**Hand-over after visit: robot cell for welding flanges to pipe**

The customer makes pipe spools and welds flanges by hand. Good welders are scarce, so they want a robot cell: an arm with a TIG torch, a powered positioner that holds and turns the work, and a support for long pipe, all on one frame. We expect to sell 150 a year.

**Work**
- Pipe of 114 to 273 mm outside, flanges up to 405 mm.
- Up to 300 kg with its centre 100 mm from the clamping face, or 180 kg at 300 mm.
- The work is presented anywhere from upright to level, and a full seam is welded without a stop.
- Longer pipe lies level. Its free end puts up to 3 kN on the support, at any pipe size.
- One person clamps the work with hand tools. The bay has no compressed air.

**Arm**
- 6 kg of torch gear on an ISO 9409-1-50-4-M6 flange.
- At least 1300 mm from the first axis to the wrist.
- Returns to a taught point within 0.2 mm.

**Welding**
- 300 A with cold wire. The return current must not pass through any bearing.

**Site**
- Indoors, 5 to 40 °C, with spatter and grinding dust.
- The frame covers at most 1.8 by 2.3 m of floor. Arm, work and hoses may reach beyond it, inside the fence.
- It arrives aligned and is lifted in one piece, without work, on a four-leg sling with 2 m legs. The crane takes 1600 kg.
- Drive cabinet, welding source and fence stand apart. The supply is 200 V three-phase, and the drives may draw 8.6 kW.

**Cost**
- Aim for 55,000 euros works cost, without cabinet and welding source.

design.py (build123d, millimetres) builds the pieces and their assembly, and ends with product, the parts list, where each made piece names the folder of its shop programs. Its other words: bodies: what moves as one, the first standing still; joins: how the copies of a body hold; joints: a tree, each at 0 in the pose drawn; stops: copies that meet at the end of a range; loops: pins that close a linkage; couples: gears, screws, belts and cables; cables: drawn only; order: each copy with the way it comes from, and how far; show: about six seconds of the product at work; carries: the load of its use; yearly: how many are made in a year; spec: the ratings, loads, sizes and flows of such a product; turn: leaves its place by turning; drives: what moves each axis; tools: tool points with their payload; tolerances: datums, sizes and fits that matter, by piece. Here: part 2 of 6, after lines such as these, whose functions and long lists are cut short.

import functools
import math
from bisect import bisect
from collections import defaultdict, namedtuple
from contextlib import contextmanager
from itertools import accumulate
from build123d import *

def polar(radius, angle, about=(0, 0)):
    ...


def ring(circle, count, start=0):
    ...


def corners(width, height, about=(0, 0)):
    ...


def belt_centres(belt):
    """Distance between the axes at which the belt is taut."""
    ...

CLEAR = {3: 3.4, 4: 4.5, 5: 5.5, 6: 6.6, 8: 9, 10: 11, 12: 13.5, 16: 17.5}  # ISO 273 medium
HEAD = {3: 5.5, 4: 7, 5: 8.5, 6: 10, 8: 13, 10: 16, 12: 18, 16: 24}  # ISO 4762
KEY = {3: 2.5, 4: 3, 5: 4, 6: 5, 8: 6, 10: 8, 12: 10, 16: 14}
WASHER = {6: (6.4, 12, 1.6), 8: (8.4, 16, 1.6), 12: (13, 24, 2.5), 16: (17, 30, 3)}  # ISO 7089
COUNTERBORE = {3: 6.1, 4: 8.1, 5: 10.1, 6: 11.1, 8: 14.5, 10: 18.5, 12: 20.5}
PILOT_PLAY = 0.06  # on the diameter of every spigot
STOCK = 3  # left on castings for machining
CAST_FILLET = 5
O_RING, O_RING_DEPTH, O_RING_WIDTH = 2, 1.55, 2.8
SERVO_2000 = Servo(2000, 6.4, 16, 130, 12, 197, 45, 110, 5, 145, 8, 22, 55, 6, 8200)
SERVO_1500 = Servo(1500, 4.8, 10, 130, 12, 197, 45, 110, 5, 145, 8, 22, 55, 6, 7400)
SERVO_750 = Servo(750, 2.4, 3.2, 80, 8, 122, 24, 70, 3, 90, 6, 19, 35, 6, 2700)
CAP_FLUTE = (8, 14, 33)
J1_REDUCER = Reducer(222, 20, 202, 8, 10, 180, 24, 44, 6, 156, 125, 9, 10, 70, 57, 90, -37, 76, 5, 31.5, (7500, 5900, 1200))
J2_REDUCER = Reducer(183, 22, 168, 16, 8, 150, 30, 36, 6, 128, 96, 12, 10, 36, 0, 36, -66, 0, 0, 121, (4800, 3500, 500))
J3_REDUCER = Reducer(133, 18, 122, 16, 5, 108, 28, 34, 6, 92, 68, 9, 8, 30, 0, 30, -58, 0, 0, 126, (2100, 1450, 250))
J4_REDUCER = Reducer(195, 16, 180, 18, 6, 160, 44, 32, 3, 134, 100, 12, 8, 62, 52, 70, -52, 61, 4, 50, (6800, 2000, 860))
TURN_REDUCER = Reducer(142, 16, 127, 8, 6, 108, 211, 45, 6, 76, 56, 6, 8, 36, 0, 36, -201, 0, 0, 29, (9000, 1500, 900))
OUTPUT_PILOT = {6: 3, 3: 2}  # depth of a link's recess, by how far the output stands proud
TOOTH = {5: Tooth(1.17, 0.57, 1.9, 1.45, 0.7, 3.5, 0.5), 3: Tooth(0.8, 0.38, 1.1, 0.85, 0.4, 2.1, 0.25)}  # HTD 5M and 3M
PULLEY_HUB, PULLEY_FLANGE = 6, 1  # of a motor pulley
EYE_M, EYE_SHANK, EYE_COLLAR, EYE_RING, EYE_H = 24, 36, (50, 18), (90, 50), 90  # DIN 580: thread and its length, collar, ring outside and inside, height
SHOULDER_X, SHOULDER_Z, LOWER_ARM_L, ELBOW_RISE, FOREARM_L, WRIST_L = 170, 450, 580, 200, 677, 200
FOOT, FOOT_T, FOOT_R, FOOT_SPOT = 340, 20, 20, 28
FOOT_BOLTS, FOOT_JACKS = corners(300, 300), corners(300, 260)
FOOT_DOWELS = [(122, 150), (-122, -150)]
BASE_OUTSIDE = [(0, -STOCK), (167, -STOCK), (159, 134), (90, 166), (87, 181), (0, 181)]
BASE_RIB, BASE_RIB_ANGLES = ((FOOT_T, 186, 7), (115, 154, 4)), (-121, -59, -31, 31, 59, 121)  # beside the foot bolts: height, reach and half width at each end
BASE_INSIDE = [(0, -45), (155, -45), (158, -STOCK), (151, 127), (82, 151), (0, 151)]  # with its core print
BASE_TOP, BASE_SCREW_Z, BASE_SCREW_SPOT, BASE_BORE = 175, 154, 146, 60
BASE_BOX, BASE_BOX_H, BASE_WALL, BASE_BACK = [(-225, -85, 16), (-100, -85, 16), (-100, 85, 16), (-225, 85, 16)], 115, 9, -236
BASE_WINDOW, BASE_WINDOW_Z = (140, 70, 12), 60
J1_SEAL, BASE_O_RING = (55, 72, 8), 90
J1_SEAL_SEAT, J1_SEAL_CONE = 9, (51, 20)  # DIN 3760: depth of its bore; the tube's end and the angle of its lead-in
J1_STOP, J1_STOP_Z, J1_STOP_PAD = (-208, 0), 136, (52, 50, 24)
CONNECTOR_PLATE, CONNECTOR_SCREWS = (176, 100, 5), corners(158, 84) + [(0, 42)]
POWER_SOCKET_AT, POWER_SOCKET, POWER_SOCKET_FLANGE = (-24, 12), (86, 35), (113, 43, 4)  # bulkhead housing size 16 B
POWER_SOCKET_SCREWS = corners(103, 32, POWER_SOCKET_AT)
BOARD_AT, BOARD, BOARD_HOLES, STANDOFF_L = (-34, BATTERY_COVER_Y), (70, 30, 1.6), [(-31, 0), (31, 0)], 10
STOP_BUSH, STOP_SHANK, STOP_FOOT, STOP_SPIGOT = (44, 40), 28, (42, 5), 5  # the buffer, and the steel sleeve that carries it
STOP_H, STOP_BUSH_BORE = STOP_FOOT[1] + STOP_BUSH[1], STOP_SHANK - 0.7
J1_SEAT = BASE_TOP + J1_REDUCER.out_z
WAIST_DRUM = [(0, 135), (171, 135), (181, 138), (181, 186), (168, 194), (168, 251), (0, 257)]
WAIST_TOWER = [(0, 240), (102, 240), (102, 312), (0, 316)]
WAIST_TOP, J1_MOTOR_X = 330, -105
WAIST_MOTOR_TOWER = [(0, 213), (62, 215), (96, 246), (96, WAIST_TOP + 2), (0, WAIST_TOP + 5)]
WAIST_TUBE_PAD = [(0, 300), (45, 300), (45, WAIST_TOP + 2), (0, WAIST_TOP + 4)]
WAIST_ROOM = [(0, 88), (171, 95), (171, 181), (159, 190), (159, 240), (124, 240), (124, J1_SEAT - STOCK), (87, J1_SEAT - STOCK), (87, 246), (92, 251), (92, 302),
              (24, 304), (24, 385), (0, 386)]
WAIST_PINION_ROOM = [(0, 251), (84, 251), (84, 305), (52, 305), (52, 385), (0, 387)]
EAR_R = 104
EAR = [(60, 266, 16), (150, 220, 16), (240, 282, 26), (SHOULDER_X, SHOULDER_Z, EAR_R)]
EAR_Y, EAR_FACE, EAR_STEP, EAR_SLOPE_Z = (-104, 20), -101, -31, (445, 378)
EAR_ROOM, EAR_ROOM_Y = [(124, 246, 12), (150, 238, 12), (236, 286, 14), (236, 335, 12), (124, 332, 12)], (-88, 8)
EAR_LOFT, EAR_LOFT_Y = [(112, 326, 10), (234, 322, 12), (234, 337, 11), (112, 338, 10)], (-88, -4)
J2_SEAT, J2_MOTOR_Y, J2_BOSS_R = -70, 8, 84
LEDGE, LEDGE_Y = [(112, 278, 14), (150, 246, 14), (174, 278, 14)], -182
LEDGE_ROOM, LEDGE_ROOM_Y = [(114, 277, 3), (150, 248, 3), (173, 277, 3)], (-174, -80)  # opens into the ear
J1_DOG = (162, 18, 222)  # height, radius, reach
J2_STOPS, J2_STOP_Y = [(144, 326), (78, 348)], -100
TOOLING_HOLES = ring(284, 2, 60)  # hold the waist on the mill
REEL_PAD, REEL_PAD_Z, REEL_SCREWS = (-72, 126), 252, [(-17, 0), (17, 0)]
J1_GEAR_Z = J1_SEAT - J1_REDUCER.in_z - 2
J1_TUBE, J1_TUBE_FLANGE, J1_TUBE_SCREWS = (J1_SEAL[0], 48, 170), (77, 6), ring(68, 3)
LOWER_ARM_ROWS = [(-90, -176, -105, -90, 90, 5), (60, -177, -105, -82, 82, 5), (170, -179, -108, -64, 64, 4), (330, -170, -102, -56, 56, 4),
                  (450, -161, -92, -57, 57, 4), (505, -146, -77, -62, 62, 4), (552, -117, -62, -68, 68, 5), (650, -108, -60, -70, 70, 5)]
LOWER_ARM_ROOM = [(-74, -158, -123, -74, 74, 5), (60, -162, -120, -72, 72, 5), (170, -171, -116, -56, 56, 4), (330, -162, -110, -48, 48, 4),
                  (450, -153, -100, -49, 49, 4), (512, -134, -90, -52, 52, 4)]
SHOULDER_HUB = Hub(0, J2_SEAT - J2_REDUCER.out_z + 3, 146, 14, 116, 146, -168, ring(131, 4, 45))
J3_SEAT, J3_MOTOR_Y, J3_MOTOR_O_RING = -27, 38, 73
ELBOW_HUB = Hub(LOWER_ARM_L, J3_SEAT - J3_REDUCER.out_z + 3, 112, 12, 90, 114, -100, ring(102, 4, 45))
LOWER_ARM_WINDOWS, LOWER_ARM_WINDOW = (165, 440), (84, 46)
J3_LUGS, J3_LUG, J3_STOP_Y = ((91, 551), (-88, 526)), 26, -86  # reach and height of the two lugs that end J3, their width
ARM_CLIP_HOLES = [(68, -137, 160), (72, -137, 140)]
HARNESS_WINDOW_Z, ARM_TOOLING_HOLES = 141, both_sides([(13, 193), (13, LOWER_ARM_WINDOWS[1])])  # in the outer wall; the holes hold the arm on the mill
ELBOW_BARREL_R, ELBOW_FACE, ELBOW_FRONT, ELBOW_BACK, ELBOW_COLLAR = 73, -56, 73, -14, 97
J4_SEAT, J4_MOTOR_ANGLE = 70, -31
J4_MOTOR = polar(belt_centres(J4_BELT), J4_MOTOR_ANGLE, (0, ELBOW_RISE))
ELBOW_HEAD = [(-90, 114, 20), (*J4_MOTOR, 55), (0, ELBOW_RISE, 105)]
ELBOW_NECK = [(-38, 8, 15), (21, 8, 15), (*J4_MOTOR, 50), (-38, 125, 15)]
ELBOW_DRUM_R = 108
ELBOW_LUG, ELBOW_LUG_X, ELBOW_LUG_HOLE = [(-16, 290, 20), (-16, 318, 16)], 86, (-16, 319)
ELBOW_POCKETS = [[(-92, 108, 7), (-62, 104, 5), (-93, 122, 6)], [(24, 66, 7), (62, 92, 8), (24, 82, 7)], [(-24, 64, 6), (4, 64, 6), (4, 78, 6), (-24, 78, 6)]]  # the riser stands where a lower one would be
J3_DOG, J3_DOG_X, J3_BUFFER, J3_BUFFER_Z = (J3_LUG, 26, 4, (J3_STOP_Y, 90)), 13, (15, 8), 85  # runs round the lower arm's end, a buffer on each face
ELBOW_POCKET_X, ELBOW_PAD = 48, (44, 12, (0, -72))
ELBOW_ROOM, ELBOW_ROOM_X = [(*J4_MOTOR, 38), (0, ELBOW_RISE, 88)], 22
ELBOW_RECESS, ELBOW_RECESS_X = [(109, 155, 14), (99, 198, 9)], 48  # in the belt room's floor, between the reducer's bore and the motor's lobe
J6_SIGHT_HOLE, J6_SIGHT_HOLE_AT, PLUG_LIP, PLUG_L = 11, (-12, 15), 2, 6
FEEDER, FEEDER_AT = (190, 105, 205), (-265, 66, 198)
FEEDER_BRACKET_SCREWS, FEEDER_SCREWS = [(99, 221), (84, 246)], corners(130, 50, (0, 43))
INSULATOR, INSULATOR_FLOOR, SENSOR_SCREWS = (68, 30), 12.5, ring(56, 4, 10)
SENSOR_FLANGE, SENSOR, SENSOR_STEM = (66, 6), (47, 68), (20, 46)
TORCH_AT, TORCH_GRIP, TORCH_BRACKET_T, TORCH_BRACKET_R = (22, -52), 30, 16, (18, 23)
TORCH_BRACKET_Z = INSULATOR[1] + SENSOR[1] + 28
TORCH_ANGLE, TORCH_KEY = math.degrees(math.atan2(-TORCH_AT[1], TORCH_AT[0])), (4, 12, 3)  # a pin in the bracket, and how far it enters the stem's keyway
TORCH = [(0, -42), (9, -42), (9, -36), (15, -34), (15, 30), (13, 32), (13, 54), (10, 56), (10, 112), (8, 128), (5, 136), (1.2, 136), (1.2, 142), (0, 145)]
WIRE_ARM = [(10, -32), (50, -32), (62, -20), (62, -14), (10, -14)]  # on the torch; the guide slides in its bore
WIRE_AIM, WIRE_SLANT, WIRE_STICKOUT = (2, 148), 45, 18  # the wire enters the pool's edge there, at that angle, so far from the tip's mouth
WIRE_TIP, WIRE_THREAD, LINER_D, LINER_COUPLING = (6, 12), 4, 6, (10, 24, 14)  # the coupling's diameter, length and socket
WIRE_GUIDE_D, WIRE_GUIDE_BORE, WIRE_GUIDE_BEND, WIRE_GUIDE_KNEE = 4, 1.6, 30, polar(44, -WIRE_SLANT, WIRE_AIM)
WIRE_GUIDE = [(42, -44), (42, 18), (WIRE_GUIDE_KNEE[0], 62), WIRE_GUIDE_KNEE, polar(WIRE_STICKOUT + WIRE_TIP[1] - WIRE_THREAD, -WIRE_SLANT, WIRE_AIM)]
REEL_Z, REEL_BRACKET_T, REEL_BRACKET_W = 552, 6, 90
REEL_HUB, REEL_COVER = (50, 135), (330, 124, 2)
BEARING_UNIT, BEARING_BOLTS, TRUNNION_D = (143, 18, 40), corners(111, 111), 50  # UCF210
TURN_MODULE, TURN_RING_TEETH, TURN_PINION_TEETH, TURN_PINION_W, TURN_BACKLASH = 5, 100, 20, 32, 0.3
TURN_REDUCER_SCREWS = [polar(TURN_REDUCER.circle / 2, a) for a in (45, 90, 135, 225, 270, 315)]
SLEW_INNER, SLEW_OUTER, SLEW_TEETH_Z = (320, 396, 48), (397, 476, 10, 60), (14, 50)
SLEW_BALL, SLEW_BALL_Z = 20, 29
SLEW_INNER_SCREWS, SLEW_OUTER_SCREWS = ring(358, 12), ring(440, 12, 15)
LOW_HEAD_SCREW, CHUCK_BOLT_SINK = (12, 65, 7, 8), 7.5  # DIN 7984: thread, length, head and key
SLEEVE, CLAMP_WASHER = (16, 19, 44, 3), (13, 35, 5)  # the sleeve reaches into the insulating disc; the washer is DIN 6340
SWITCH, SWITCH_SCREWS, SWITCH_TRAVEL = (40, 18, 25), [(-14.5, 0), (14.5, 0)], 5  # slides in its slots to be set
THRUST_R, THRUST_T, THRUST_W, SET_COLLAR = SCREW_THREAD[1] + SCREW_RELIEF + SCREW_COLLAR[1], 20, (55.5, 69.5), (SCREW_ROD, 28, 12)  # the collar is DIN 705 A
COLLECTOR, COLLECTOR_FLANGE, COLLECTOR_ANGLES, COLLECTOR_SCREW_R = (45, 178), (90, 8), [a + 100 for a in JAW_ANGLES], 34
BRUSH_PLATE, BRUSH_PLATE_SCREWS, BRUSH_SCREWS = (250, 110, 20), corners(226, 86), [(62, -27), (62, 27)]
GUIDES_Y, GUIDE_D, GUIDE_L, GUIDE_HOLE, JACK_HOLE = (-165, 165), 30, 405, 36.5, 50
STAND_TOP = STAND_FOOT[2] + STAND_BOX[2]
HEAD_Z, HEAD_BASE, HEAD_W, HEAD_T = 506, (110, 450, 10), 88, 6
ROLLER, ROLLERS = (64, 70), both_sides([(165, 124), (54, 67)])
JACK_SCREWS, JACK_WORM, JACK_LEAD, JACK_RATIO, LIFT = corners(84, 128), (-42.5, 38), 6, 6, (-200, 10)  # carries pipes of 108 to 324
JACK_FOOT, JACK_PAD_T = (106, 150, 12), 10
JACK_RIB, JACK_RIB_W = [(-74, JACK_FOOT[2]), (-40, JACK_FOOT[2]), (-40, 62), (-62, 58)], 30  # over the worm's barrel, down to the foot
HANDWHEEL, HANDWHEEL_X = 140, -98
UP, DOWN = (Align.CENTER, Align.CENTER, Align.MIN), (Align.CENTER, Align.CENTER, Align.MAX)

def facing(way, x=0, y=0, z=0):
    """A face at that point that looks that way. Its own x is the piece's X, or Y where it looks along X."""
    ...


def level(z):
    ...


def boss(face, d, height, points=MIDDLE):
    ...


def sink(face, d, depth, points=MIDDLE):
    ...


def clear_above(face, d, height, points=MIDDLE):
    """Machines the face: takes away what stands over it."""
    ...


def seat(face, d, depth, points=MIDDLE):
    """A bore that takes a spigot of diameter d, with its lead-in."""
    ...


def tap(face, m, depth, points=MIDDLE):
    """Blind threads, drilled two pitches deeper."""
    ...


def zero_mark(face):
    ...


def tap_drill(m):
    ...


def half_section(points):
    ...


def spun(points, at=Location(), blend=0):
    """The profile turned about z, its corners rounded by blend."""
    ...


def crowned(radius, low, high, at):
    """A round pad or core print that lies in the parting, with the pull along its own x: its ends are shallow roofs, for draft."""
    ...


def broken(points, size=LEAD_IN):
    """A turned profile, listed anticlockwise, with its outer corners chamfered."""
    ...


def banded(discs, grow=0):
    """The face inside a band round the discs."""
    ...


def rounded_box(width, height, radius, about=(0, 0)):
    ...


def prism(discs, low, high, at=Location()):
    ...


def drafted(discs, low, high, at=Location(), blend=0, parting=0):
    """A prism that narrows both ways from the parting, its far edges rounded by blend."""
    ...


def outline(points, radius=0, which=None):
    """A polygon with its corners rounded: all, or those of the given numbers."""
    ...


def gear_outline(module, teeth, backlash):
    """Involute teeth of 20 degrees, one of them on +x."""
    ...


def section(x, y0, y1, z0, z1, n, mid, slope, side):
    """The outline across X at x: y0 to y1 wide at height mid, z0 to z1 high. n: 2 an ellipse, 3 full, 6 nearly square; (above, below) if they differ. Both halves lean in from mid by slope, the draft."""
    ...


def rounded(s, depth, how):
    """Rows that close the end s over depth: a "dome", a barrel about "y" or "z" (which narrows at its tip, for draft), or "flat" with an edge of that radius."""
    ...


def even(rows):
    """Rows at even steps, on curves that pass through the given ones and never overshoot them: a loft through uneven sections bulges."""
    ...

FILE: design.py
def laid(rows, wall, start, end, past):
    rows = [(*r[:5], r[5] if len(r) > 5 else 2.5, r[6] if len(r) > 6 else (r[3] + r[4]) / 2) for r in rows]
    if wall:
        slope = lambda k, i: (rows[min(k + 1, len(rows) - 1)][i] - rows[max(k - 1, 0)][i]) / (rows[min(k + 1, len(rows) - 1)][0] - rows[max(k - 1, 0)][0])
        rows = [(r[0], *(r[i] + wall * math.hypot(1, slope(k, i)) * (1 if i % 2 else -1) for i in range(1, 5)), *r[5:]) for k, r in enumerate(rows)]
    for way, how in ((1, start), (-1, end)):
        first, rest = (rows[0], rows[1:]) if way > 0 else (rows[-1], rows[-2::-1])
        first = (first[0] + way * (wall if how else -past * bool(wall)), *first[1:])
        rows = ((rounded(first, way * max(how[0] - wall, 1), how[1]) if how else [first]) + rest)[::way]
    return even(rows)


def body(rows, wall=0.0, start=None, end=None, side=0, past=1.0, draft=1.5, at=Plane.XY):
    """A smooth solid along X through rows (x, y0, y1, z0, z1, n, mid); n and mid may be left off; mid = z0 (a flat bottom) is for solid bodies with square or dome ends only.
    start, end: (depth, "dome", "y", "z" or "flat") closes that end inside the first or last x, round or with an edge radius, and the next row lies further in than depth; None cuts it square and leaves it open.
    With wall: the room inside, which runs past an open end. side: 1 or -1 gives only what lies above or below mid; a room then reaches 1 past it, so that a half shell is the one less the other. at: where X, Y and Z lie."""
    rows = [(*r[:6], r[6] - side * bool(wall)) for r in laid(rows, wall, start, end, past)]
    near = [(rows[max(k - 1, 0)], rows[min(k + 1, len(rows) - 1)]) for k in range(len(rows))]
    steep = [min(math.hypot(1, max(abs(b[1] - a[1]), abs(b[2] - a[2])) / (b[0] - a[0])), 4) for a, b in near]
    return Solid.make_loft([at * section(*r, math.tan(math.radians(draft)) * s, side) for r, s in zip(rows, steep)])


# ================================================================ standard parts
def make_cap_screw(m, length):
    with BuildPart() as screw:
        revolve(half_section([(0, -length), (m / 2 - 0.4, -length), (m / 2, 0.4 - length), (m / 2, 0), (HEAD[m] / 2, 0), (HEAD[m] / 2, 0.9 * m), (0.45 * HEAD[m], m), (0, m)]), Axis.Z)
        with BuildSketch(Plane.XY.offset(m)):
            RegularPolygon(KEY[m] / 2, 6, major_radius=False)
        extrude(amount=-0.55 * m, mode=Mode.SUBTRACT)
    return screw.part


def make_low_head_screw():
    m, length, height, key = LOW_HEAD_SCREW
    with BuildPart() as screw:
        revolve(half_section(broken([(0, -length), (m / 2, -length), (m / 2, 0), (HEAD[m] / 2, 0), (HEAD[m] / 2, height), (0, height)], 0.4)), Axis.Z)
        with BuildSketch(Plane.XY.offset(height)):
            RegularPolygon(key / 2, 6, major_radius=False)
        extrude(amount=-0.7 * height, mode=Mode.SUBTRACT)
    return screw.part


def make_button_screw(m, length):
    with BuildPart() as screw:
        revolve(half_section([(0, -length), (m / 2, -length), (m / 2, 0), (0.95 * m, 0), (0.95 * m, 0.1 * m), (0.75 * m, 0.37 * m), (0.4 * m, 0.55 * m), (0, 0.55 * m)]), Axis.Z)
        with BuildSketch(Plane.XY.offset(0.55 * m)):
            RegularPolygon(0.3 * m, 6, major_radius=False)
        extrude(amount=-0.33 * m, mode=Mode.SUBTRACT)
    return screw.part


def make_countersunk_screw(m, length):
    with BuildPart() as screw:
        revolve(half_section([(0, -length), (m / 2, -length), (m / 2, -0.62 * m), (1.12 * m, 0), (0, 0)]), Axis.Z)
        with BuildSketch():
            RegularPolygon(0.31 * m, 6, major_radius=False)
        extrude(amount=-0.4 * m, mode=Mode.SUBTRACT)
    return screw.part


def make_set_screw(m, length):
    with BuildPart() as screw:
        revolve(half_section([(0, -length), (m / 2 - 0.5, -length), (m / 2, 0.5 - length), (m / 2, 0), (0, 0)]), Axis.Z)
        with BuildSketch():
            RegularPolygon(m / 4, 6, major_radius=False)
        extrude(amount=-0.4 * length, mode=Mode.SUBTRACT)
    return screw.part


def make_nut(m, flats, height):
    with BuildPart() as nut:
        with BuildSketch():
            RegularPolygon(flats / 2, 6, major_radius=False)
            Circle(m / 2, mode=Mode.SUBTRACT)
        extrude(amount=height)
    return nut.part


def make_lock_nut():
    """ISO 7040 M12."""
    with BuildPart() as nut:
        add(make_nut(12, 18, 10.8))
        revolve(half_section([(6, 10.8), (8.45, 10.8), (7.2, 14.4), (6, 14.4)]), Axis.Z)
    return nut.part


def make_washer(bore, d, t):
    with BuildPart() as washer:
        revolve(half_section([(bore / 2, 0), (d / 2, 0), (d / 2, t), (bore / 2, t)]), Axis.Z)
    return washer.part


def make_dowel(d, length):
    with BuildPart() as pin:
        revolve(half_section(broken([(0, 0), (d / 2, 0), (d / 2, length), (0, length)], d / 10)), Axis.Z)
    return pin.part


def make_o_ring(bore):
    with BuildPart() as seal:
        Torus((bore + O_RING) / 2, O_RING / 2)
    return seal.part


def make_shaft_seal():
    shaft, outside, width = J1_SEAL
    with BuildPart() as seal:
        revolve(half_section([(shaft / 2 + 1, 0), (outside / 2, 0), (outside / 2, width), (outside / 2 - 2, width), (outside / 2 - 2, 2), (shaft / 2 + 2.5, 2),
                              (shaft / 2 + 2.5, width - 1), (shaft / 2 - 0.2, width - 2)]), Axis.Z)
    return seal.part


def make_eye_bolt():
    r, (collar, height), (outside, inside) = EYE_M / 2, EYE_COLLAR, EYE_RING
    with BuildPart() as bolt:
        revolve(half_section([(0, -EYE_SHANK), (r - 1, -EYE_SHANK), (r, 1 - EYE_SHANK), (r, 0), (collar / 2, 0), (collar / 2, height / 2), (4, height), (0, height)]), Axis.Z)
        with Locations(Location((0, 0, EYE_H - outside / 2), (90, 0, 0))):
            Torus((outside + inside) / 4, (outside - inside) / 4)
    return bolt.part


def make_grease_nipple():
    """DIN 71412 A M6."""
    with BuildPart() as nipple:
        revolve(half_section([(0, -7), (3, -7), (3, 0), (2.4, 4), (2.4, 7), (3.25, 8.5), (2, 11), (0, 11)]), Axis.Z)
        with BuildSketch():
            RegularPolygon(3.5, 6, major_radius=False)
        extrude(amount=3.5)
    return nipple.part


def make_grommet(hole, t):
    groove = hole / 2
    with BuildPart() as grommet:
        revolve(half_section([(groove - 3, -2), (groove + 2, -2), (groove + 2, 0), (groove, 0), (groove, t), (groove + 2, t), (groove + 2, t + 2), (groove - 3, t + 2)]), Axis.Z)
    return grommet.part


def make_sight_plug(hole):
    r = hole / 2
    with BuildPart() as plug:
        revolve(half_section([(0, 2), (0, 0), (r - 2, 0), (r - 2, -PLUG_L), (r - 0.4, -PLUG_L), (r + 0.1, 1 - PLUG_L), (r + 0.1, 0), (r + PLUG_LIP, 0), (r + PLUG_LIP, 1), (r, 2)]), Axis.Z)
    return plug.part


def make_cable_clip(bore, width, t, reach, m, liner):
    """Its screw stands at the origin; the cables pass along x, on -y."""
    with BuildPart() as clip:
        with BuildSketch(Plane.YZ):
            with Locations(((width / 2 - reach) / 2, t)):
                Rectangle(reach + width / 2, 2 * t)
            with Locations((-reach, bore / 2 + liner + t)):
                Circle(bore / 2 + liner + t)
                Circle(bore / 2, mode=Mode.SUBTRACT)
        extrude(amount=width / 2, both=True)
        sink(level(2 * t), CLEAR[m], 2 * t)
    return clip.part


def make_buffer(size, stud):
    with BuildPart() as buffer:
        boss(level(0), *size)
        fillet(buffer.edges().sort_by(Axis.Z)[-1], 2)
        boss(level(-stud[1]), *stud)
    return buffer.part


def make_stop_bush():
    with BuildPart() as bush:
        revolve(half_section(broken([(STOP_BUSH_BORE / 2, 0), (STOP_BUSH[0] / 2, 0), (STOP_BUSH[0] / 2, STOP_BUSH[1]), (STOP_BUSH_BORE / 2, STOP_BUSH[1])], 0.5)), Axis.Z)
    return bush.part


def make_terminal(palm, t, tube, reach, bore, barrel):
    """Its barrel points along +x."""
    with BuildPart() as terminal:
        with BuildSketch():
            Circle(palm / 2)
            with Locations((palm / 4, 0)):
                Rectangle(palm / 2 + 0.2, palm)
            Circle(WASHER[8][0] / 2, mode=Mode.SUBTRACT)
        extrude(amount=t)
        with BuildSketch(Plane.YZ.offset(palm / 2)), Locations((0, t / 2)):  # the flat palm opens into the tube
            RectangleRounded(palm, t, 0.2 * t)
        with BuildSketch(Plane.YZ.offset(reach - barrel)), Locations((0, tube / 2)):
            RectangleRounded(tube, tube, tube / 2 - 0.02)
        loft()
        boss(facing("+X", reach - barrel, 0, tube / 2), tube, barrel)
        sink(facing("+X", reach, 0, tube / 2), bore, barrel)
        sink(Pos(reach - barrel + 1.3, 0, 1.5 * tube), 1.6, tube)  # to see that the wire is home
    return terminal.part


SET_COLLAR_LOCK = facing("+X", SET_COLLAR[1] / 2, 0, SET_COLLAR[2] / 2)


def make_set_collar():
    with BuildPart() as collar:
        add(make_washer(SET_COLLAR[0] + 0.02, *SET_COLLAR[1:]))
        sink(SET_COLLAR_LOCK, 6, SET_COLLAR[1] / 2)
    return collar.part


# ================================================================ servo motors: flange face on z = 0, shaft up, plugs on +y
def servo_screws(motor):
    return ring(motor.circle, 4, 45)


def servo_rooms(motor):
    """z of the body's back, of the brake's face, and of the two ends of the rotor's core."""
    back = motor.cap - motor.length
    return back, 0.78 * back, 0.68 * back, 0.16 * back


def make_servo_stator(motor):
    back, brake, low, high = servo_rooms(motor)
    notch = motor.frame - math.sqrt(0.5) * motor.circle + HEAD[motor.m] + 2
    with BuildPart() as stator:
        with BuildSketch():
            RectangleRounded(motor.frame, motor.frame, motor.frame / 16)
        extrude(amount=-motor.lip)
        with BuildSketch(Plane.XY.offset(-motor.lip)):
            Rectangle(motor.frame, motor.frame)
            with GridLocations(motor.frame, motor.frame, 2, 2):  # the screws lie in these channels
                RectangleRounded(notch, notch, motor.m / 2, mode=Mode.SUBTRACT)
        extrude(amount=back + motor.lip)
        with Locations((0, motor.frame / 2, 0.8 * back)):  # keyed power and brake plug
            Box(0.3 * motor.frame, 0.22 * motor.frame, -0.28 * back)
        boss(level(0), motor.pilot, motor.pilot_h)
        sink(level(0), CLEAR[motor.m], motor.lip, servo_screws(motor))
        sink(level(high + 1), motor.frame / 2 + 1, high - low + 2)  # air gap
        sink(level(brake), 0.72 * motor.frame, brake - back)
        sink(level(motor.pilot_h), motor.shaft + 0.1, motor.length)  # the two ball bearings
    return stator.part


def make_servo_rotor(motor):
    back, brake, low, high = servo_rooms(motor)
    with BuildPart() as rotor:
        r, core = motor.shaft / 2, motor.frame / 4
        revolve(half_section([(0, back - 8), (r, back - 8), (r, low), (core, low), (core, high), (r, high), (r, motor.shaft_l - 0.6), (r - 0.6, motor.shaft_l), (0, motor.shaft_l)]), Axis.Z)
        with Locations((r, 0, 0.62 * motor.shaft_l)):  # DIN 6885 key
            Box(0.8 * motor.key, motor.key, 0.6 * motor.shaft_l)
    return rotor.part


def make_servo_brake(motor):
    back, brake, low, high = servo_rooms(motor)
    with BuildPart() as magnet:
        boss(level(back), 0.72 * motor.frame - 1, brake - back)
        sink(level(brake), motor.shaft + 0.4, brake - back)
    return magnet.part


def make_servo_encoder(motor):
    back = servo_rooms(motor)[0]
    with BuildPart() as cap:
        boss(level(-motor.length), 0.82 * motor.frame, motor.cap)
        fillet(cap.edges().sort_by(Axis.Z)[0], motor.frame / 16)
        if motor.frame == SERVO_2000.frame:  # the large caps are fluted behind their rim
            with Locations(level(-motor.length)), PolarLocations(0.41 * motor.frame, 6):
                Box(*CAP_FLUTE, align=UP, mode=Mode.SUBTRACT)
        with Locations((0, 0.41 * motor.frame, back - motor.cap / 2)):  # keyed encoder plug
            Box(0.2 * motor.frame, 0.16 * motor.frame, motor.cap / 2)
        sink(level(back), motor.shaft + 1, 9)
    return cap.part


def keyway_reach(motor):
    return motor.shaft / 2 + 0.4 * motor.key + 0.3


def keyed_bore(face, motor, depth):
    """Bore and keyway for the motor's shaft: DIN 6885, JS9 on the h9 key, so that both flanks bear and the axis reverses without play."""
    sink(face, motor.shaft + 0.02, depth)
    reach = keyway_reach(motor)
    with Locations(face * Pos(reach / 2, 0)):
        Box(reach, motor.key, depth, align=DOWN, mode=Mode.SUBTRACT)


# ================================================================ reducers: each has its own main bearing and seals
def case_screws(unit):
    return ring(unit.circle, unit.count, 180 / unit.count)


def output_screws(unit):
    return ring(unit.out_circle, unit.out_count)


def input_screws(unit):
    return ring(unit.in_circle, 6)


def make_reducer_case(unit, motor=None):
    """With a motor it is a gearhead, which has that motor's flange at its back."""
    with BuildPart() as case:
        r, top = unit.body / 2, unit.out_z - unit.proud
        revolve(half_section(broken([(unit.shaft / 2 + 0.45, -unit.depth), (r, -unit.depth), (r, 0), (unit.od / 2, 0), (unit.od / 2, unit.flange), (r, unit.flange), (r, top),
                                     (unit.out_d / 2 + 0.45, top), (unit.out_d / 2 + 0.45, 2), (unit.shaft / 2 + 0.45, 2)], 0.5)), Axis.Z)
        if unit is TURN_REDUCER:
            sink(level(unit.flange), unit.m, unit.flange, TURN_REDUCER_SCREWS)
            with BuildSketch(Plane.XY.offset(-unit.depth)):
                RectangleRounded(motor.frame, motor.frame, 8)
                Circle(unit.shaft / 2 + 1, mode=Mode.SUBTRACT)
            extrude(amount=22)
        else:
            sink(level(unit.flange), unit.m if motor else CLEAR[unit.m], unit.flange, case_screws(unit))
        if motor:
            seat(facing("-Z", z=-unit.depth), motor.pilot, motor.pilot_h + 1)
            sink(facing("-Z", z=-unit.depth), motor.m, 2 * motor.m, servo_screws(motor))
    return case.part


def make_reducer_output(unit):
    with BuildPart() as output:
        revolve(half_section(broken([(0, 2.3), (unit.out_d / 2, 2.3), (unit.out_d / 2, unit.out_z), (0, unit.out_z)], 0.5)), Axis.Z)
        sink(level(unit.out_z), unit.out_m, 2 * unit.out_m, output_screws(unit))
        sink(level(unit.out_z if unit.bore else 16), unit.shaft + 0.9, unit.out_z)
    return output.part


def make_hollow_input(unit):
    with BuildPart() as shaft:
        step, top = -unit.depth - 0.4, unit.out_z - 1
        revolve(half_section([(unit.bore / 2, unit.in_z), (unit.in_d / 2, unit.in_z), (unit.in_d / 2, step), (unit.shaft / 2, step), (unit.shaft / 2, top), (unit.bore / 2, top)]), Axis.Z)
        sink(facing("-Z", z=unit.in_z), unit.in_m, min(2 * unit.in_m, step - unit.in_z - 0.3), input_screws(unit))
    return shaft.part


def make_input_gear(unit, motor, motor_z):
    with BuildPart() as gear:
        boss(level(unit.in_z), unit.shaft, 15.7 - unit.in_z)
        keyed_bore(facing("-Z", z=unit.in_z), motor, motor_z + motor.shaft_l - unit.in_z)
    return gear.part


# ================================================================ belts and pulleys
def pulley_radius(belt, teeth):
    return teeth * belt.pitch / math.tau - TOOTH[belt.pitch].land


def pulley_grooves(belt, teeth):
    """Middles of the round grooves; one of them lies on -x."""
    return ring(2 * (pulley_radius(belt, teeth) - TOOTH[belt.pitch].sunk), teeth, 180)


def make_belt(belt):
    """The driven pulley turns about the origin, the motor's on +x."""
    form, span = TOOTH[belt.pitch], belt_centres(belt)
    big, small = belt.driven * belt.pitch / math.tau, belt.driver * belt.pitch / math.tau
    lean = math.asin((big - small) / span)
    wrap, run = big * (math.pi / 2 + lean), span * math.cos(lean)

    def spot(s, out):
        s = (s + belt.teeth * belt.pitch / 2) % (belt.teeth * belt.pitch) - belt.teeth * belt.pitch / 2
        if abs(s) < wrap:
            x, y = polar(big + out, 180 - math.degrees(abs(s) / big))
        elif abs(s) < wrap + run:
            x, y = polar(abs(s) - wrap, -math.degrees(lean), polar(big + out, 90 - math.degrees(lean)))
        else:
            x, y = polar(small + out, 90 - math.degrees(lean + (abs(s) - wrap - run) / small), (span, 0))
        return x, math.copysign(y, s), -belt.width / 2

    tooth = [(-form.root, 0), (-form.tip, form.height), (form.tip, form.height), (form.root, 0)]
    inside = Wire.make_polygon([spot(k * belt.pitch + u, 0.03 - form.land - depth) for k in range(belt.teeth) for u, depth in tooth])
    back = banded([(0, 0, big), (span, 0, small)], form.back).outer_wire().moved(level(-belt.width / 2))
    with BuildPart() as band:
        extrude(Face(back, [inside]), belt.width, dir=(0, 0, 1))
    return band.part


def make_motor_pulley(belt, motor):
    """Hub down, on z = 0."""
    r, face = pulley_radius(belt, belt.driver), PULLEY_HUB + PULLEY_FLANGE
    with BuildPart() as pulley:
        with BuildSketch(Plane.XY.offset(face)):
            Circle(r)
            with Locations(*pulley_grooves(belt, belt.driver)):
                Circle(TOOTH[belt.pitch].groove / 2, mode=Mode.SUBTRACT)
        extrude(amount=belt.width + 2)
        boss(level(0), motor.shaft + 12, PULLEY_HUB)
        boss(level(PULLEY_HUB), 2 * r + 5, PULLEY_FLANGE)
        end = face + belt.width + 2
        add(spun([(r - 1.5, end), (r + 1, end - 2.5), (r + 1, end)]), mode=Mode.SUBTRACT)  # leads the belt on
        keyed_bore(level(40), motor, 40)
        sink(facing("-X", x=-motor.shaft / 2 - 6, z=PULLEY_HUB / 2), 4, 7)
    return pulley.part


def pulley_blank(belt, unit):
    """Profile of a driven pulley: it seats on the reducer's input at z = 0, and its flange guides the edge of the belt that the motor's pulley leaves free."""
    bore, pilot, radius, hub = unit.bore / 2 + 0.5, (unit.in_d + PILOT_PLAY) / 2, pulley_radius(belt, belt.driven), belt.hub
    flange = radius + 3
    return [(bore, 0), (pilot, 0), (pilot, -1.6), (pilot + 0.4, -2), (flange, -2), (flange, hub), (radius, hub), (radius, hub + belt.width + 2), (bore, hub + belt.width + 2)]


def make_driven_pulley(belt, unit, sunk=0):
    with BuildPart() as pulley:
        revolve(half_section(pulley_blank(belt, unit)), Axis.Z)
        top = level(belt.hub + belt.width + 2)
        sink(top, TOOTH[belt.pitch].groove, belt.width + 2, pulley_grooves(belt, belt.driven))
        sink(top, CLEAR[unit.in_m], belt.hub + belt.width + 2, input_screws(unit))
        if sunk:
            sink(top, HEAD[unit.in_m] + 0.4, sunk, input_screws(unit))
    return pulley.part


# ================================================================ other bought units
def make_power_socket():
    """Heavy-duty rectangular socket, seated on z = 0."""
    with BuildPart() as socket:
        extrude(banded(rounded_box(*POWER_SOCKET_FLANGE)), 4)
        add(prism(rounded_box(POWER_SOCKET[0] - 1, POWER_SOCKET[1] - 1, 4), -16, 28))
        add(prism(rounded_box(POWER_SOCKET[0] - 7, POWER_SOCKET[1] - 7, 2), 16, 28), mode=Mode.SUBTRACT)
        sink(level(4), CLEAR[4], 4, [(x - POWER_SOCKET_AT[0], y - POWER_SOCKET_AT[1]) for x, y in POWER_SOCKET_SCREWS])
    return socket.part


def make_signal_socket():
    with BuildPart() as socket:
        revolve(half_section([(0, -14), (12.5, -14), (12.5, 0), (16, 0), (16, 4), (13, 4), (13, 22), (10, 22), (10, 10), (0, 10)]), Axis.Z)
    return socket.part


def make_standoff():
    with BuildPart() as standoff:
        with BuildSketch():
            RegularPolygon(2.75, 6, major_radius=False)
        extrude(amount=STANDOFF_L)
        boss(level(-4), 3, 4)
        sink(level(STANDOFF_L), 3, 7)
    return standoff.part


def make_battery(size, holes):
    with BuildPart() as pack:
        Box(*size[:2], 2, align=UP)
        Box(size[0] - 15, *size[1:], align=UP)
        sink(level(2), CLEAR[3], 2, holes)
    return pack.part


def make_shock_sensor():
    with BuildPart() as sensor:
        (flange, lip), (d, length), (stem, reach) = SENSOR_FLANGE, SENSOR, SENSOR_STEM
        revolve(half_section([(0, 0), (flange / 2, 0), (flange / 2, lip), (d / 2, lip), (d / 2, length - 4), (d / 2 - 4, length), (15, length), (15, length + 8), (13, length + 10), (15, length + 12),
                              (15, length + 20), (stem / 2, length + 22), (stem / 2, length + reach), (0, length + reach)]), Axis.Z)
        sink(level(lip), CLEAR[4], lip, SENSOR_SCREWS)
        keyway = [(0, TORCH_BRACKET_Z + TORCH_BRACKET_T / 2 - INSULATOR[1] + z, TORCH_KEY[0] / 2 + 0.01) for z in (0, 20)]
        add(prism(keyway, stem / 2 - TORCH_KEY[2] - 0.3, stem, Rot(0, 0, TORCH_ANGLE) * LEFT), mode=Mode.SUBTRACT)
    return sensor.part


WIRE_GUIDE_LOCK = facing("-Y", WIRE_GUIDE[0][0], -6, -23)
WIRE_INLET = facing("-Z", WIRE_GUIDE[0][0], 0, WIRE_GUIDE[0][1])
WIRE_OUTLET = Pos(WIRE_GUIDE[-1][0], 0, WIRE_GUIDE[-1][1]) * Rot(0, WIRE_SLANT - 90, 0)


def make_torch():
    """Straight machine torch, the electrode toward +z, with the arm that holds its wire guide."""
    with BuildPart() as torch:
        revolve(half_section(TORCH), Axis.Z)
        extrude(Plane.XZ.offset(-6) * outline(WIRE_ARM), 12)
        sink(WIRE_INLET, WIRE_GUIDE_D + 0.1, -WIRE_GUIDE[0][1])
        sink(WIRE_GUIDE_LOCK, 3, 6)
    return torch.part


def make_wire_guide():
    """Leads the cold wire to the arc."""
    with BuildPart() as guide:
        with BuildLine(Plane.XZ) as way:
            FilletPolyline(*WIRE_GUIDE, radius=WIRE_GUIDE_BEND)
        with BuildSketch(Plane.XY.offset(WIRE_GUIDE[0][1])), Locations((WIRE_GUIDE[0][0], 0)):
            Circle(WIRE_GUIDE_D / 2)
            Circle(WIRE_GUIDE_BORE / 2, mode=Mode.SUBTRACT)
        sweep(path=way.line)
    return guide.part


def make_wire_tip():
    """Screws on the guide, whose end lies at z = 0."""
    r, thread, end = WIRE_TIP[0] / 2, WIRE_GUIDE_D / 2, WIRE_TIP[1] - WIRE_THREAD
    with BuildPart() as tip:
        revolve(half_section([(thread, -WIRE_THREAD), (r, -WIRE_THREAD), (r, end / 2), (r / 2, end), (0.7, end), (0.7, 1.5), (1, 0), (thread, 0)]), Axis.Z)
    return tip.part


def make_liner_coupling():
    """Screws on the guide, whose end lies at z = 0; the liner is pushed home in line with it, and a cone leads the wire across."""
    (d, length, socket), thread = LINER_COUPLING, WIRE_GUIDE_D / 2
    end, mouth = length - WIRE_THREAD, LINER_D / 2 + 0.1
    with BuildPart() as coupling:
        revolve(half_section([(thread, -WIRE_THREAD), (d / 2, -WIRE_THREAD), (d / 2, end), (mouth, end), (mouth, end - socket), (1.5, end - socket), (0.7, 0), (thread, 0)]), Axis.Z)
    return coupling.part


def make_wire_feeder():
    """Its screw face lies on y = 0."""
    length, width, height = FEEDER
    with BuildPart() as feeder:
        extrude(Plane.XZ * outline([(-length / 2, -height / 2 + 20), (length / 2, -height / 2), (length / 2, height / 2 - 20), (length / 2 - 35, height / 2), (-length / 2, height / 2)], 10), -width)
        chamfer(feeder.faces().sort_by(Axis.Y)[-1].edges(), 8)
        with Locations((0, width, 45)):  # vents
            with Locations(*[(0, 0, 16 * k) for k in range(3)]):
                Box(110, 6, 6, mode=Mode.SUBTRACT)
        boss(facing("+X", length / 2, width / 2, 40), 22, 16)  # liner outlet
        boss(facing("-Z", -30, width / 2, -height / 2 + 16), 20, 24)  # wire inlet
        boss(facing("-Z", 50, width - 25, -height / 2 + 8), 18, 26)  # motor plug
        sink(facing("-Y"), 6, 12, FEEDER_SCREWS)
    return feeder.part


def make_reel_hub():
    d, length = REEL_HUB
    with BuildPart() as hub:
        revolve(half_section([(0, 0), (45, 0), (45, 8), (d / 2, 8), (d / 2, length - 14), (34, length - 14), (34, length - 4), (28, length), (0, length)]), Axis.Z)
        sink(facing("-Z"), 12, 30)
    return hub.part


def make_reel_cover():
    d, depth, wall = REEL_COVER
    with BuildPart() as cover:
        revolve(half_section([(6.5, 0), (d / 2 - 22, 0), (d / 2, 22), (d / 2, depth), (d / 2 - wall, depth), (d / 2 - wall, 23), (d / 2 - 23, wall), (6.5, wall)]), Axis.Z)
    return cover.part


def make_bearing_housing():
    side, flange, height = BEARING_UNIT
    with BuildPart() as housing:
        extrude(banded(rounded_box(side, side, 16)), flange)
        add(spun([(0, flange), (55.5, flange), (51.5, height), (0, height)]))
        sink(level(height), 62.6, height)
        sink(level(flange), 16, flange, BEARING_BOLTS)
    return housing.part


BEARING_LOCK = facing("+Y", 0, 31.25, 47.5)


def make_bearing_ring():
    with BuildPart() as inner:
        revolve(half_section(broken([(TRUNNION_D / 2, 3), (31.25, 3), (31.25, 54.6), (TRUNNION_D / 2, 54.6)])), Axis.Z)
        sink(BEARING_LOCK, 6, 8)
    return inner.part


def make_slewing_inner():
    bore, outside, height = SLEW_INNER
    with BuildPart() as inner:
        revolve(half_section(broken([(bore / 2, 0), (outside / 2, 0), (outside / 2, height), (bore / 2, height)], 1)), Axis.Z)
        with Locations((0, 0, SLEW_BALL_Z)):  # the row of balls
            Torus(outside / 2, SLEW_BALL / 2)
        sink(level(height), CLEAR[12], height, SLEW_INNER_SCREWS)
        sink(level(height), COUNTERBORE[12], 12, SLEW_INNER_SCREWS)
    return inner.part


def make_slewing_outer():
    bore, outside, low, high = SLEW_OUTER
    with BuildPart() as outer:
        extrude(gear_outline(TURN_MODULE, TURN_RING_TEETH, TURN_BACKLASH).moved(level(SLEW_TEETH_Z[0])), SLEW_TEETH_Z[1] - SLEW_TEETH_Z[0], dir=(0, 0, 1))
        boss(level(low), outside, high - low)
        sink(level(high), bore, high)
        with Locations((0, 0, SLEW_BALL_Z)):
            Torus(SLEW_INNER[1] / 2, SLEW_BALL / 2 + 0.1, mode=Mode.SUBTRACT)
        sink(level(high), 12, 26, SLEW_OUTER_SCREWS)
    return outer.part


def make_sleeve():
    d, length, collar, lip = SLEEVE
    with BuildPart() as sleeve:
        revolve(half_section([(6.2, -length), (d / 2, -length), (d / 2, 0), (collar / 2, 0), (collar / 2, lip), (6.2, lip)]), Axis.Z)
    return sleeve.part

def make_brush_holder():
    """Stands on z = 0 and looks toward the turn axis."""
    with BuildPart() as holder:
        with Locations((BRUSH_SCREWS[0][0], 0)):
            Box(64, 70, 5, align=UP)
            Box(64, 36, 34, align=UP)
        with Locations((50, 0, 19)):
            Box(60, 28, 22, mode=Mode.SUBTRACT)
        boss(facing("+X", 94, 0, 19), 10, 10)  # cable stud
        sink(level(5), CLEAR[5], 5, BRUSH_SCREWS)
    return holder.part


def make_brush():
    with BuildPart() as brush:
        with Locations((48, 0, 19)):
            Box(64, 28, 22)
        sink(level(40), COLLECTOR[0], 40)
    return brush.part


def make_chuck_switch():
    """Its sensing face looks up; its lead leaves on +y."""
    length, width, height = SWITCH
    with BuildPart() as switch:
        Box(length, width, 2, align=UP)
        Box(length - 22, width, height, align=UP)
        with BuildSketch():
            with Locations(*SWITCH_SCREWS):
                SlotCenterToCenter(SWITCH_TRAVEL, CLEAR[3])
        extrude(amount=2, mode=Mode.SUBTRACT)
    return switch.part


def make_jack_housing():
    with BuildPart() as housing:
        extrude(banded(rounded_box(*JACK_FOOT[:2], 11)), JACK_FOOT[2])
        add(spun([(0, LIFT[0] - 4), (22, LIFT[0] - 4), (22, 0), (45, 0), (45, 72), (49, 72), (49, 82), (30, 88), (26, 102), (0, 102)]))
        boss(facing("+X", -35, *JACK_WORM), 44, 70)
        extrude(Plane.YZ * outline(JACK_RIB), JACK_RIB_W / 2, both=True)
        sink(level(102), GUIDE_D + 0.2, 120)
        sink(level(10 + LIFT[1]), 37, 10 + LIFT[1] - LIFT[0])  # protecting tube, whose ends are the stops
        sink(level(JACK_WORM[1] + 15.2), 69, 30.4)
        sink(facing("+X", 50, *JACK_WORM), 16.2, 100)
        sink(level(JACK_FOOT[2]), CLEAR[8], JACK_FOOT[2], JACK_SCREWS)
    return housing.part


def make_jack_worm():
    with BuildPart() as worm:
        boss(facing("+X", HANDWHEEL_X - 24), 16, 88 - HANDWHEEL_X + 24)
        boss(facing("+X", 35.2), 26, 54)
        boss(facing("-X", -35.2), 26, -HANDWHEEL_X - 35.2)
    return worm.part


def make_jack_wheel():
    with BuildPart() as wheel:
        boss(level(JACK_WORM[1] - 15), 68, 30)
        sink(level(60), GUIDE_D + 0.2, 60)
    return wheel.part


def make_jack_screw():
    top = HEAD_Z - STAND_TOP
    with BuildPart() as screw:
        revolve(half_section([(0, 0), (18, 0), (18, 10), (GUIDE_D / 2, 10), (GUIDE_D / 2, top), (0, top)]), Axis.Z)
        sink(level(top), 12, 24)
    return screw.part


def make_handwheel():
    with BuildPart() as wheel:
        boss(level(0), 34, 24)
        with Locations((0, 0, 18)):
            Torus(HANDWHEEL / 2 - 7, 7)
            with PolarLocations(HANDWHEEL / 4, 3, 30):
                Box(HANDWHEEL / 2 - 14, 12, 6)
        sink(level(24), 16.04, 24)
        sink(facing("+X", 17, 0, 8), 6, 10)
    return wheel.part


def make_roller():
    d, width = ROLLER
    with BuildPart() as roller:
        revolve(half_section(broken([(9.05, -width / 2), (d / 2, -width / 2), (d / 2, width / 2), (9.05, width / 2)], 2)), Axis.Z)
    return roller.part


def make_roller_sleeve():
    half, inside = HEAD_W / 2 - HEAD_T, ROLLER[1] / 2 + 0.2
    with BuildPart() as sleeve:
        revolve(half_section([(6.1, -half), (12, -half), (12, -inside), (9, -inside), (9, inside), (12, inside), (12, half), (6.1, half)]), Axis.Z)
    return sleeve.part


# ================================================================ arm castings: each is a blank less its cores, then machined
def sealed_seat(face, d, depth):
    """A seat with a step at its mouth, in which the flange squeezes an O-ring."""
    sink(face, d + 2 * O_RING_WIDTH, O_RING_DEPTH)
    seat(face * level(-O_RING_DEPTH), d, depth - O_RING_DEPTH)


def ring_groove(face, bore):
    add(spun(corners(O_RING_WIDTH, O_RING_DEPTH, ((bore + O_RING_WIDTH) / 2, -O_RING_DEPTH / 2)), face), mode=Mode.SUBTRACT)


def reducer_seat(face, unit, skirt, sealed=False):
    """Bore, threads and room for a reducer whose flange sits on the face."""
    clear_above(face, unit.od + 2, skirt)
    (sealed_seat if sealed else seat)(face, unit.body, unit.depth + 1)
    tap(face, unit.m, round(1.8 * unit.m + 1), case_screws(unit))


def blend_on(solid, radius=CAST_FILLET):
    """Adds a feature to a pattern, with a fillet where the two meet."""
    add(solid)
    fillet(edges(Select.NEW), radius)


def grease_port(face, length):
    sink(face, 6, 11)
    sink(face, tap_drill(6), length)


def motor_seat(face, motor, depth, bore=sealed_seat):
    bore(face, motor.pilot, depth)
    tap(face, motor.m, motor.m + 8, servo_screws(motor))


@functools.cache
def base_blank():
    with BuildPart() as blank:
        add(spun(BASE_OUTSIDE))
        blend_on(drafted(rounded_box(FOOT + 1, FOOT + 1, FOOT_R), -STOCK, FOOT_T + 2, blend=3, parting=-STOCK))
        blend_on(drafted(BASE_BOX, -STOCK, BASE_BOX_H, blend=6, parting=-STOCK))
        blend_on(drafted(rounded_box(*J1_STOP_PAD, J1_STOP), BASE_BOX_H - 4, J1_STOP_Z + STOCK, parting=BASE_BOX_H - 4))
        for angle in BASE_RIB_ANGLES:
            loft([banded([(FOOT / 4, 0, r), (reach, 0, r)]).moved(level(z) * Rot(0, 0, angle)) for z, reach, r in BASE_RIB], ruled=True)
    return blank.part


@functools.cache
def base_cores():
    with BuildPart() as room:
        add(spun(BASE_INSIDE, blend=5))
        add(drafted([(max(x, BASE_BACK + 22), y, r - BASE_WALL + 1) for x, y, r in BASE_BOX], -40, BASE_BOX_H - BASE_WALL, blend=3, parting=-STOCK))
    return [room.part]


BASE_REAR = facing("-X", BASE_BACK, 0, BASE_WINDOW_Z)


def make_base():
    with BuildPart() as base:
        add(base_blank())
        add(base_cores(), mode=Mode.SUBTRACT)
        clear_above(facing("-Z"), 600, 2 * STOCK)
        clear_above(BASE_REAR, 300, 10)
        top = level(BASE_TOP + OUTPUT_PILOT[J1_REDUCER.proud])
        clear_above(top, 200, 2 * STOCK)
        seat(top, J1_REDUCER.out_d, OUTPUT_PILOT[J1_REDUCER.proud])
        seat(level(BASE_TOP), J1_SEAL[1] - PILOT_PLAY, J1_SEAL_SEAT)
        ring_groove(level(BASE_TOP), BASE_O_RING)
        sink(level(BASE_TOP), BASE_BORE, 30)
        clear_above(facing("-Z", z=BASE_SCREW_Z), BASE_SCREW_SPOT, 2 * STOCK)
        sink(level(BASE_TOP), CLEAR[J1_REDUCER.out_m], 30, output_screws(J1_REDUCER))
        clear_above(level(FOOT_T), FOOT_SPOT, STOCK, FOOT_BOLTS)
        sink(level(FOOT_T), 18, FOOT_T, FOOT_BOLTS)
        sink(level(FOOT_T + 2), 10, FOOT_T + 2, FOOT_JACKS)
        clear_above(level(J1_STOP_Z), 64, 2 * STOCK, [J1_STOP])
        seat(level(J1_STOP_Z), STOP_SHANK, STOP_SPIGOT + 0.5, [J1_STOP])
        sink(level(J1_STOP_Z), 16, J1_STOP_Z - BASE_BOX_H + BASE_WALL, [J1_STOP])
        sink(level(FOOT_T + 2), 12.02, FOOT_T + 2, FOOT_DOWELS)
        zero_mark(facing("+Y", 0, 160, 118))
        add(prism(rounded_box(*BASE_WINDOW), -22, 0, BASE_REAR), mode=Mode.SUBTRACT)
        tap(BASE_REAR, 5, 10, CONNECTOR_SCREWS)
    return base.part


LEFT, RIGHT = facing("-Y"), facing("+Y")  # on LEFT, a sketch's x and y are the link's x and z
FRONT = facing("+X")  # a sketch's x and y are the link's y and z
SHOULDER_AXIS = facing("+Y", SHOULDER_X, 0, SHOULDER_Z)
J2_SEAT_FACE, J2_MOTOR_FACE = facing("-Y", SHOULDER_X, J2_SEAT, SHOULDER_Z), SHOULDER_AXIS * level(J2_MOTOR_Y)
J1_SEAT_FACE, J1_MOTOR_FACE = facing("-Z", z=J1_SEAT), Pos(J1_MOTOR_X, 0, WAIST_TOP)
REEL_PAD_FACE, REEL_PAD_SHAPE = Pos(*REEL_PAD, REEL_PAD_Z), rounded_box(REEL_BRACKET_W + 10, 56, 10, (0, 6))
J1_NIPPLE, J2_NIPPLE = facing("-Y", 0, -WAIST_TOWER[1][0] - 1, 282), Pos(SHOULDER_X, -10, SHOULDER_Z + J2_BOSS_R + 4)
J1_VENT, J2_VENT = Rot(0, 0, 150) * J1_NIPPLE, facing("+X", SHOULDER_X + J2_BOSS_R + 4, -10, SHOULDER_Z)


@functools.cache
def waist_blank():
    height, radius, reach = J1_DOG
    with BuildPart() as blank:
        add(spun(WAIST_DRUM, blend=2))
        blend_on(drafted(EAR, -EAR_Y[1], -EAR_Y[0], LEFT, blend=3))
        blend_on(drafted(LEDGE, 90, -LEDGE_Y, LEFT, blend=4), 3)
        blend_on(crowned(radius, 170, reach, facing("+X", z=height)))
        blend_on(spun(WAIST_TOWER, blend=6))
        add(spun(WAIST_MOTOR_TOWER, Pos(J1_MOTOR_X, 0)))
        add(spun(WAIST_TUBE_PAD))
    return blank.part


@functools.cache
def waist_cores():
    with BuildPart() as gear_room:
        add(spun(WAIST_ROOM, blend=3))
        add(spun(WAIST_PINION_ROOM, Pos(J1_MOTOR_X, 0), blend=3))
        add(prism(EAR_ROOM, -EAR_ROOM_Y[1], -EAR_ROOM_Y[0], LEFT))
        add(prism(EAR_LOFT, -EAR_LOFT_Y[1], -EAR_LOFT_Y[0], LEFT))
        add(prism(LEDGE_ROOM, -LEDGE_ROOM_Y[1], -LEDGE_ROOM_Y[0], LEFT))
        add(prism([(J2_STOPS[0][0], J2_STOPS[0][1] + z, 20) for z in (0, 40)], 52, 95, LEFT), mode=Mode.SUBTRACT)  # leaves a boss for the stop's thread
    with BuildPart() as shoulder:  # the reducer's bore, and the step round the motor's boss
        step = outline([(EAR_STEP, EAR_SLOPE_Z[0]), (EAR_Y[1] + 1, EAR_SLOPE_Z[1]), (70, EAR_SLOPE_Z[1]), (70, 600), (EAR_STEP, 600)])
        extrude(Plane.YZ.offset(50) * step, 260)
        add(drafted([(x, z, r + 8) for x, z, r in EAR], -60, -EAR_STEP, LEFT), mode=Mode.INTERSECT)
        boss(SHOULDER_AXIS * level(J2_MOTOR_Y + STOCK), 2 * J2_BOSS_R + 2, 44)
        add(spun([(0, EAR_STEP - 1), (J2_BOSS_R + 5, EAR_STEP - 1), (J2_BOSS_R, J2_MOTOR_Y + STOCK), (0, J2_MOTOR_Y + STOCK)], SHOULDER_AXIS), mode=Mode.SUBTRACT)
        mouth, bore, pilot = J2_REDUCER.od / 2 - 2, J2_REDUCER.body / 2 - STOCK, SERVO_2000.pilot / 2 - STOCK
        floor = J2_SEAT + J2_REDUCER.depth - 2
        add(spun([(0, -150), (mouth - 3, -150), (mouth, EAR_Y[0]), (mouth, J2_SEAT - STOCK), (bore, J2_SEAT - STOCK), (bore, floor), (pilot, floor), (pilot, 30), (0, 30)], SHOULDER_AXIS))
    return gear_room.part, shoulder.part


def make_waist():
    with BuildPart() as waist:
        add(waist_blank())
        add(waist_cores(), mode=Mode.SUBTRACT)
        clear_above(J1_SEAT_FACE, 250, 2 * STOCK)
        reducer_seat(J1_SEAT_FACE, J1_REDUCER, STOCK, sealed=True)
        sink(J1_SEAT_FACE, J1_REDUCER.body + PILOT_PLAY, J1_GEAR_Z - J1_SEAT - 2)
        clear_above(J1_MOTOR_FACE, 200, 10)
        clear_above(level(WAIST_TOP), 96, 10)
        motor_seat(J1_MOTOR_FACE, SERVO_1500, 26)
        sealed_seat(level(WAIST_TOP), J1_TUBE[0], 30)
        tap(level(WAIST_TOP), 4, 9, J1_TUBE_SCREWS)
        add(prism(REEL_PAD_SHAPE, 0, 6, REEL_PAD_FACE), mode=Mode.SUBTRACT)
        sink(REEL_PAD_FACE, 8, 13, REEL_SCREWS)
        sink(level(REEL_PAD_Z + 2), CLEAR[8], 15, TOOLING_HOLES)
        clear_above(facing("-Y", SHOULDER_X, EAR_FACE, SHOULDER_Z), 2 * EAR_R + 6, 2 * STOCK)
        reducer_seat(J2_SEAT_FACE, J2_REDUCER, J2_SEAT - EAR_FACE, sealed=True)
        clear_above(facing("-Y", y=J2_STOP_Y), STOP_BUSH[0] + 4, 2 * STOCK, J2_STOPS)
        seat(facing("-Y", y=J2_STOP_Y), STOP_SHANK, STOP_SPIGOT + 0.5, J2_STOPS)
        tap(facing("-Y", y=J2_STOP_Y), 16, 36, J2_STOPS)
        clear_above(J2_MOTOR_FACE, 190, 2 * STOCK + EAR_Y[1] - J2_MOTOR_Y)
        motor_seat(J2_MOTOR_FACE, SERVO_2000, 52)
        for low, high in ((J1_NIPPLE, J2_NIPPLE), (J1_VENT, J2_VENT)):
            sink(low, 6, 16)
            grease_port(high, 36)
        zero_mark(facing("+Y", 0, WAIST_DRUM[2][0], 148))
        zero_mark(facing("+X", SHOULDER_X + EAR_R - 2, -88, SHOULDER_Z))
    return waist.part


UPRIGHT = Plane(origin=(0, 0, 0), x_dir=(0, 0, 1), z_dir=(-1, 0, 0))
HUBS = ((SHOULDER_HUB, J2_REDUCER), (ELBOW_HUB, J3_REDUCER))


def hub_floor(hub, unit):
    """y of the face that the screws into the reducer's output bear on."""
    return hub.face - OUTPUT_PILOT[unit.proud] - hub.wall


def hub_spot(hub, unit):
    return min(hub.mouth, unit.out_circle + 24)


@functools.cache
def lower_arm_blank():
    with BuildPart() as blank:
        add(body(LOWER_ARM_ROWS, start=(90, "y"), end=(70, "y"), at=UPRIGHT))
        for hub, unit in HUBS:
            add(crowned(hub.boss / 2, hub.face - 18, hub.face + 2, facing("+Y", z=hub.z)))
        for reach, z in J3_LUGS:
            add(drafted(rounded_box(J3_LUG, J3_LUG, 5, (J3_STOP_Y, z)), *sorted((0, reach)), FRONT))
    return blank.part


@functools.cache
def lower_arm_cores():
    length, width = LOWER_ARM_WINDOW
    with BuildPart() as room:
        add(body(LOWER_ARM_ROOM, start=(74, "y"), end=(16, "dome"), at=UPRIGHT))
        add(crowned(SHOULDER_HUB.mouth / 2, -225, -150, RIGHT))
        for z, near, far in [(z, 45, 128) for z in LOWER_ARM_WINDOWS] + [(HARNESS_WINDOW_Z, 155, 225)]:
            add(prism([(0, z + s * (length - width) / 2, width / 2) for s in (-1, 1)], near, far, LEFT))
    return room.part, crowned(ELBOW_HUB.mouth / 2 - STOCK, -185, hub_floor(ELBOW_HUB, J3_REDUCER) - STOCK - 1, facing("+Y", z=ELBOW_HUB.z))


def make_lower_arm():
    with BuildPart() as arm:
        add(lower_arm_blank())
        add(lower_arm_cores(), mode=Mode.SUBTRACT)
        for hub, unit in HUBS:
            inner, floor, rim = facing("+Y", 0, hub.face, hub.z), facing("-Y", 0, hub_floor(hub, unit), hub.z), facing("-Y", 0, hub.floor, hub.z)
            clear_above(inner, hub.boss + 4, 2 * STOCK)
            seat(inner, unit.out_d, OUTPUT_PILOT[unit.proud])
            clear_above(floor, hub_spot(hub, unit), 30)
            sink(floor, CLEAR[unit.out_m], hub.wall, output_screws(unit))
            clear_above(rim, hub.cover + 1, 45)
            tap(rim, 4, 6, hub.screws)
        sink(LEFT * level(185), CLEAR[8], 50, ARM_TOOLING_HOLES)
        for point in ARM_CLIP_HOLES:
            sink(facing("+X", *point), 6, 16)
        zero_mark(facing("+X", 88, -125, SHOULDER_HUB.z))
        zero_mark(facing("+X", 68, -78, ELBOW_HUB.z))
    return arm.part


J4_AXIS = facing("+X", z=ELBOW_RISE)
J3_SEAT_FACE, J3_MOTOR_FACE = facing("-Y", y=J3_SEAT), facing("+Y", y=J3_MOTOR_Y)
ELBOW_REAR, J3_NIPPLE = facing("-X", ELBOW_BACK), facing("-Z", 0, 8, -ELBOW_BARREL_R - 2)
J3_BUFFER_FACES = [facing(way, side * J3_DOG_X, J3_STOP_Y, J3_BUFFER_Z) for way, side in (("+X", 1), ("-X", -1))]
J3_VENT = facing("-X", -ELBOW_BARREL_R - 2, 8)


@functools.cache
def elbow_blank():
    back = ELBOW_BACK - STOCK
    with BuildPart() as blank:
        add(drafted(ELBOW_HEAD, back, ELBOW_FRONT, FRONT, blend=3))
        blend_on(drafted(ELBOW_NECK, back + 1, ELBOW_FRONT - 4, FRONT, blend=6))
        blend_on(drafted(ELBOW_LUG, back + 0.5, ELBOW_LUG_X, FRONT, blend=2))
        add(spun([(0, back + 5), (ELBOW_DRUM_R - 0.4, back + 5), (ELBOW_DRUM_R, 0), (ELBOW_DRUM_R - 2.6, ELBOW_COLLAR + STOCK), (0, ELBOW_COLLAR + STOCK)], J4_AXIS))
        add(crowned(ELBOW_BARREL_R + 1, ELBOW_FACE - 2, J3_MOTOR_Y + 2, RIGHT))
        add(drafted(rounded_box(*ELBOW_PAD[:2], 3, ELBOW_PAD[2]), -9, 9, FRONT))
        add(drafted(rounded_box(*J3_DOG), -J3_DOG_X, J3_DOG_X, FRONT))
        for pocket in ELBOW_POCKETS:
            add(drafted(pocket, ELBOW_POCKET_X, ELBOW_FRONT + 1, FRONT, parting=ELBOW_FRONT + 1), mode=Mode.SUBTRACT)
    return blank.part


@functools.cache
def elbow_cores():
    with BuildPart() as belt_room:
        add(drafted(ELBOW_ROOM, -60, ELBOW_ROOM_X, FRONT, blend=3))
        add(spun([(0, 0), (J4_REDUCER.body / 2 - STOCK, 0), (J4_REDUCER.body / 2 - STOCK, J4_SEAT + STOCK), (J4_REDUCER.od / 2 - 2, J4_SEAT + STOCK),
                  (J4_REDUCER.od / 2 - 2, ELBOW_COLLAR + STOCK), (J4_REDUCER.od / 2 - 5, 145), (0, 145)], J4_AXIS))
        add(spun([(0, 0), (22, 0), (22, 58), (0, 58)], FRONT * Pos(*polar(8, J4_MOTOR_ANGLE, J4_MOTOR))))
        add(drafted(ELBOW_RECESS, 0, ELBOW_RECESS_X, FRONT, blend=3))
    mouth, bore, pilot, floor = J3_REDUCER.od / 2 - 2, J3_REDUCER.body / 2 - STOCK, SERVO_750.pilot / 2 - STOCK, J3_SEAT + J3_REDUCER.depth - 2
    return belt_room.part, spun([(0, -102), (mouth, -100), (mouth, J3_SEAT - STOCK), (bore, J3_SEAT - STOCK), (bore, floor), (pilot, floor), (pilot, 84), (0, 85)], RIGHT)
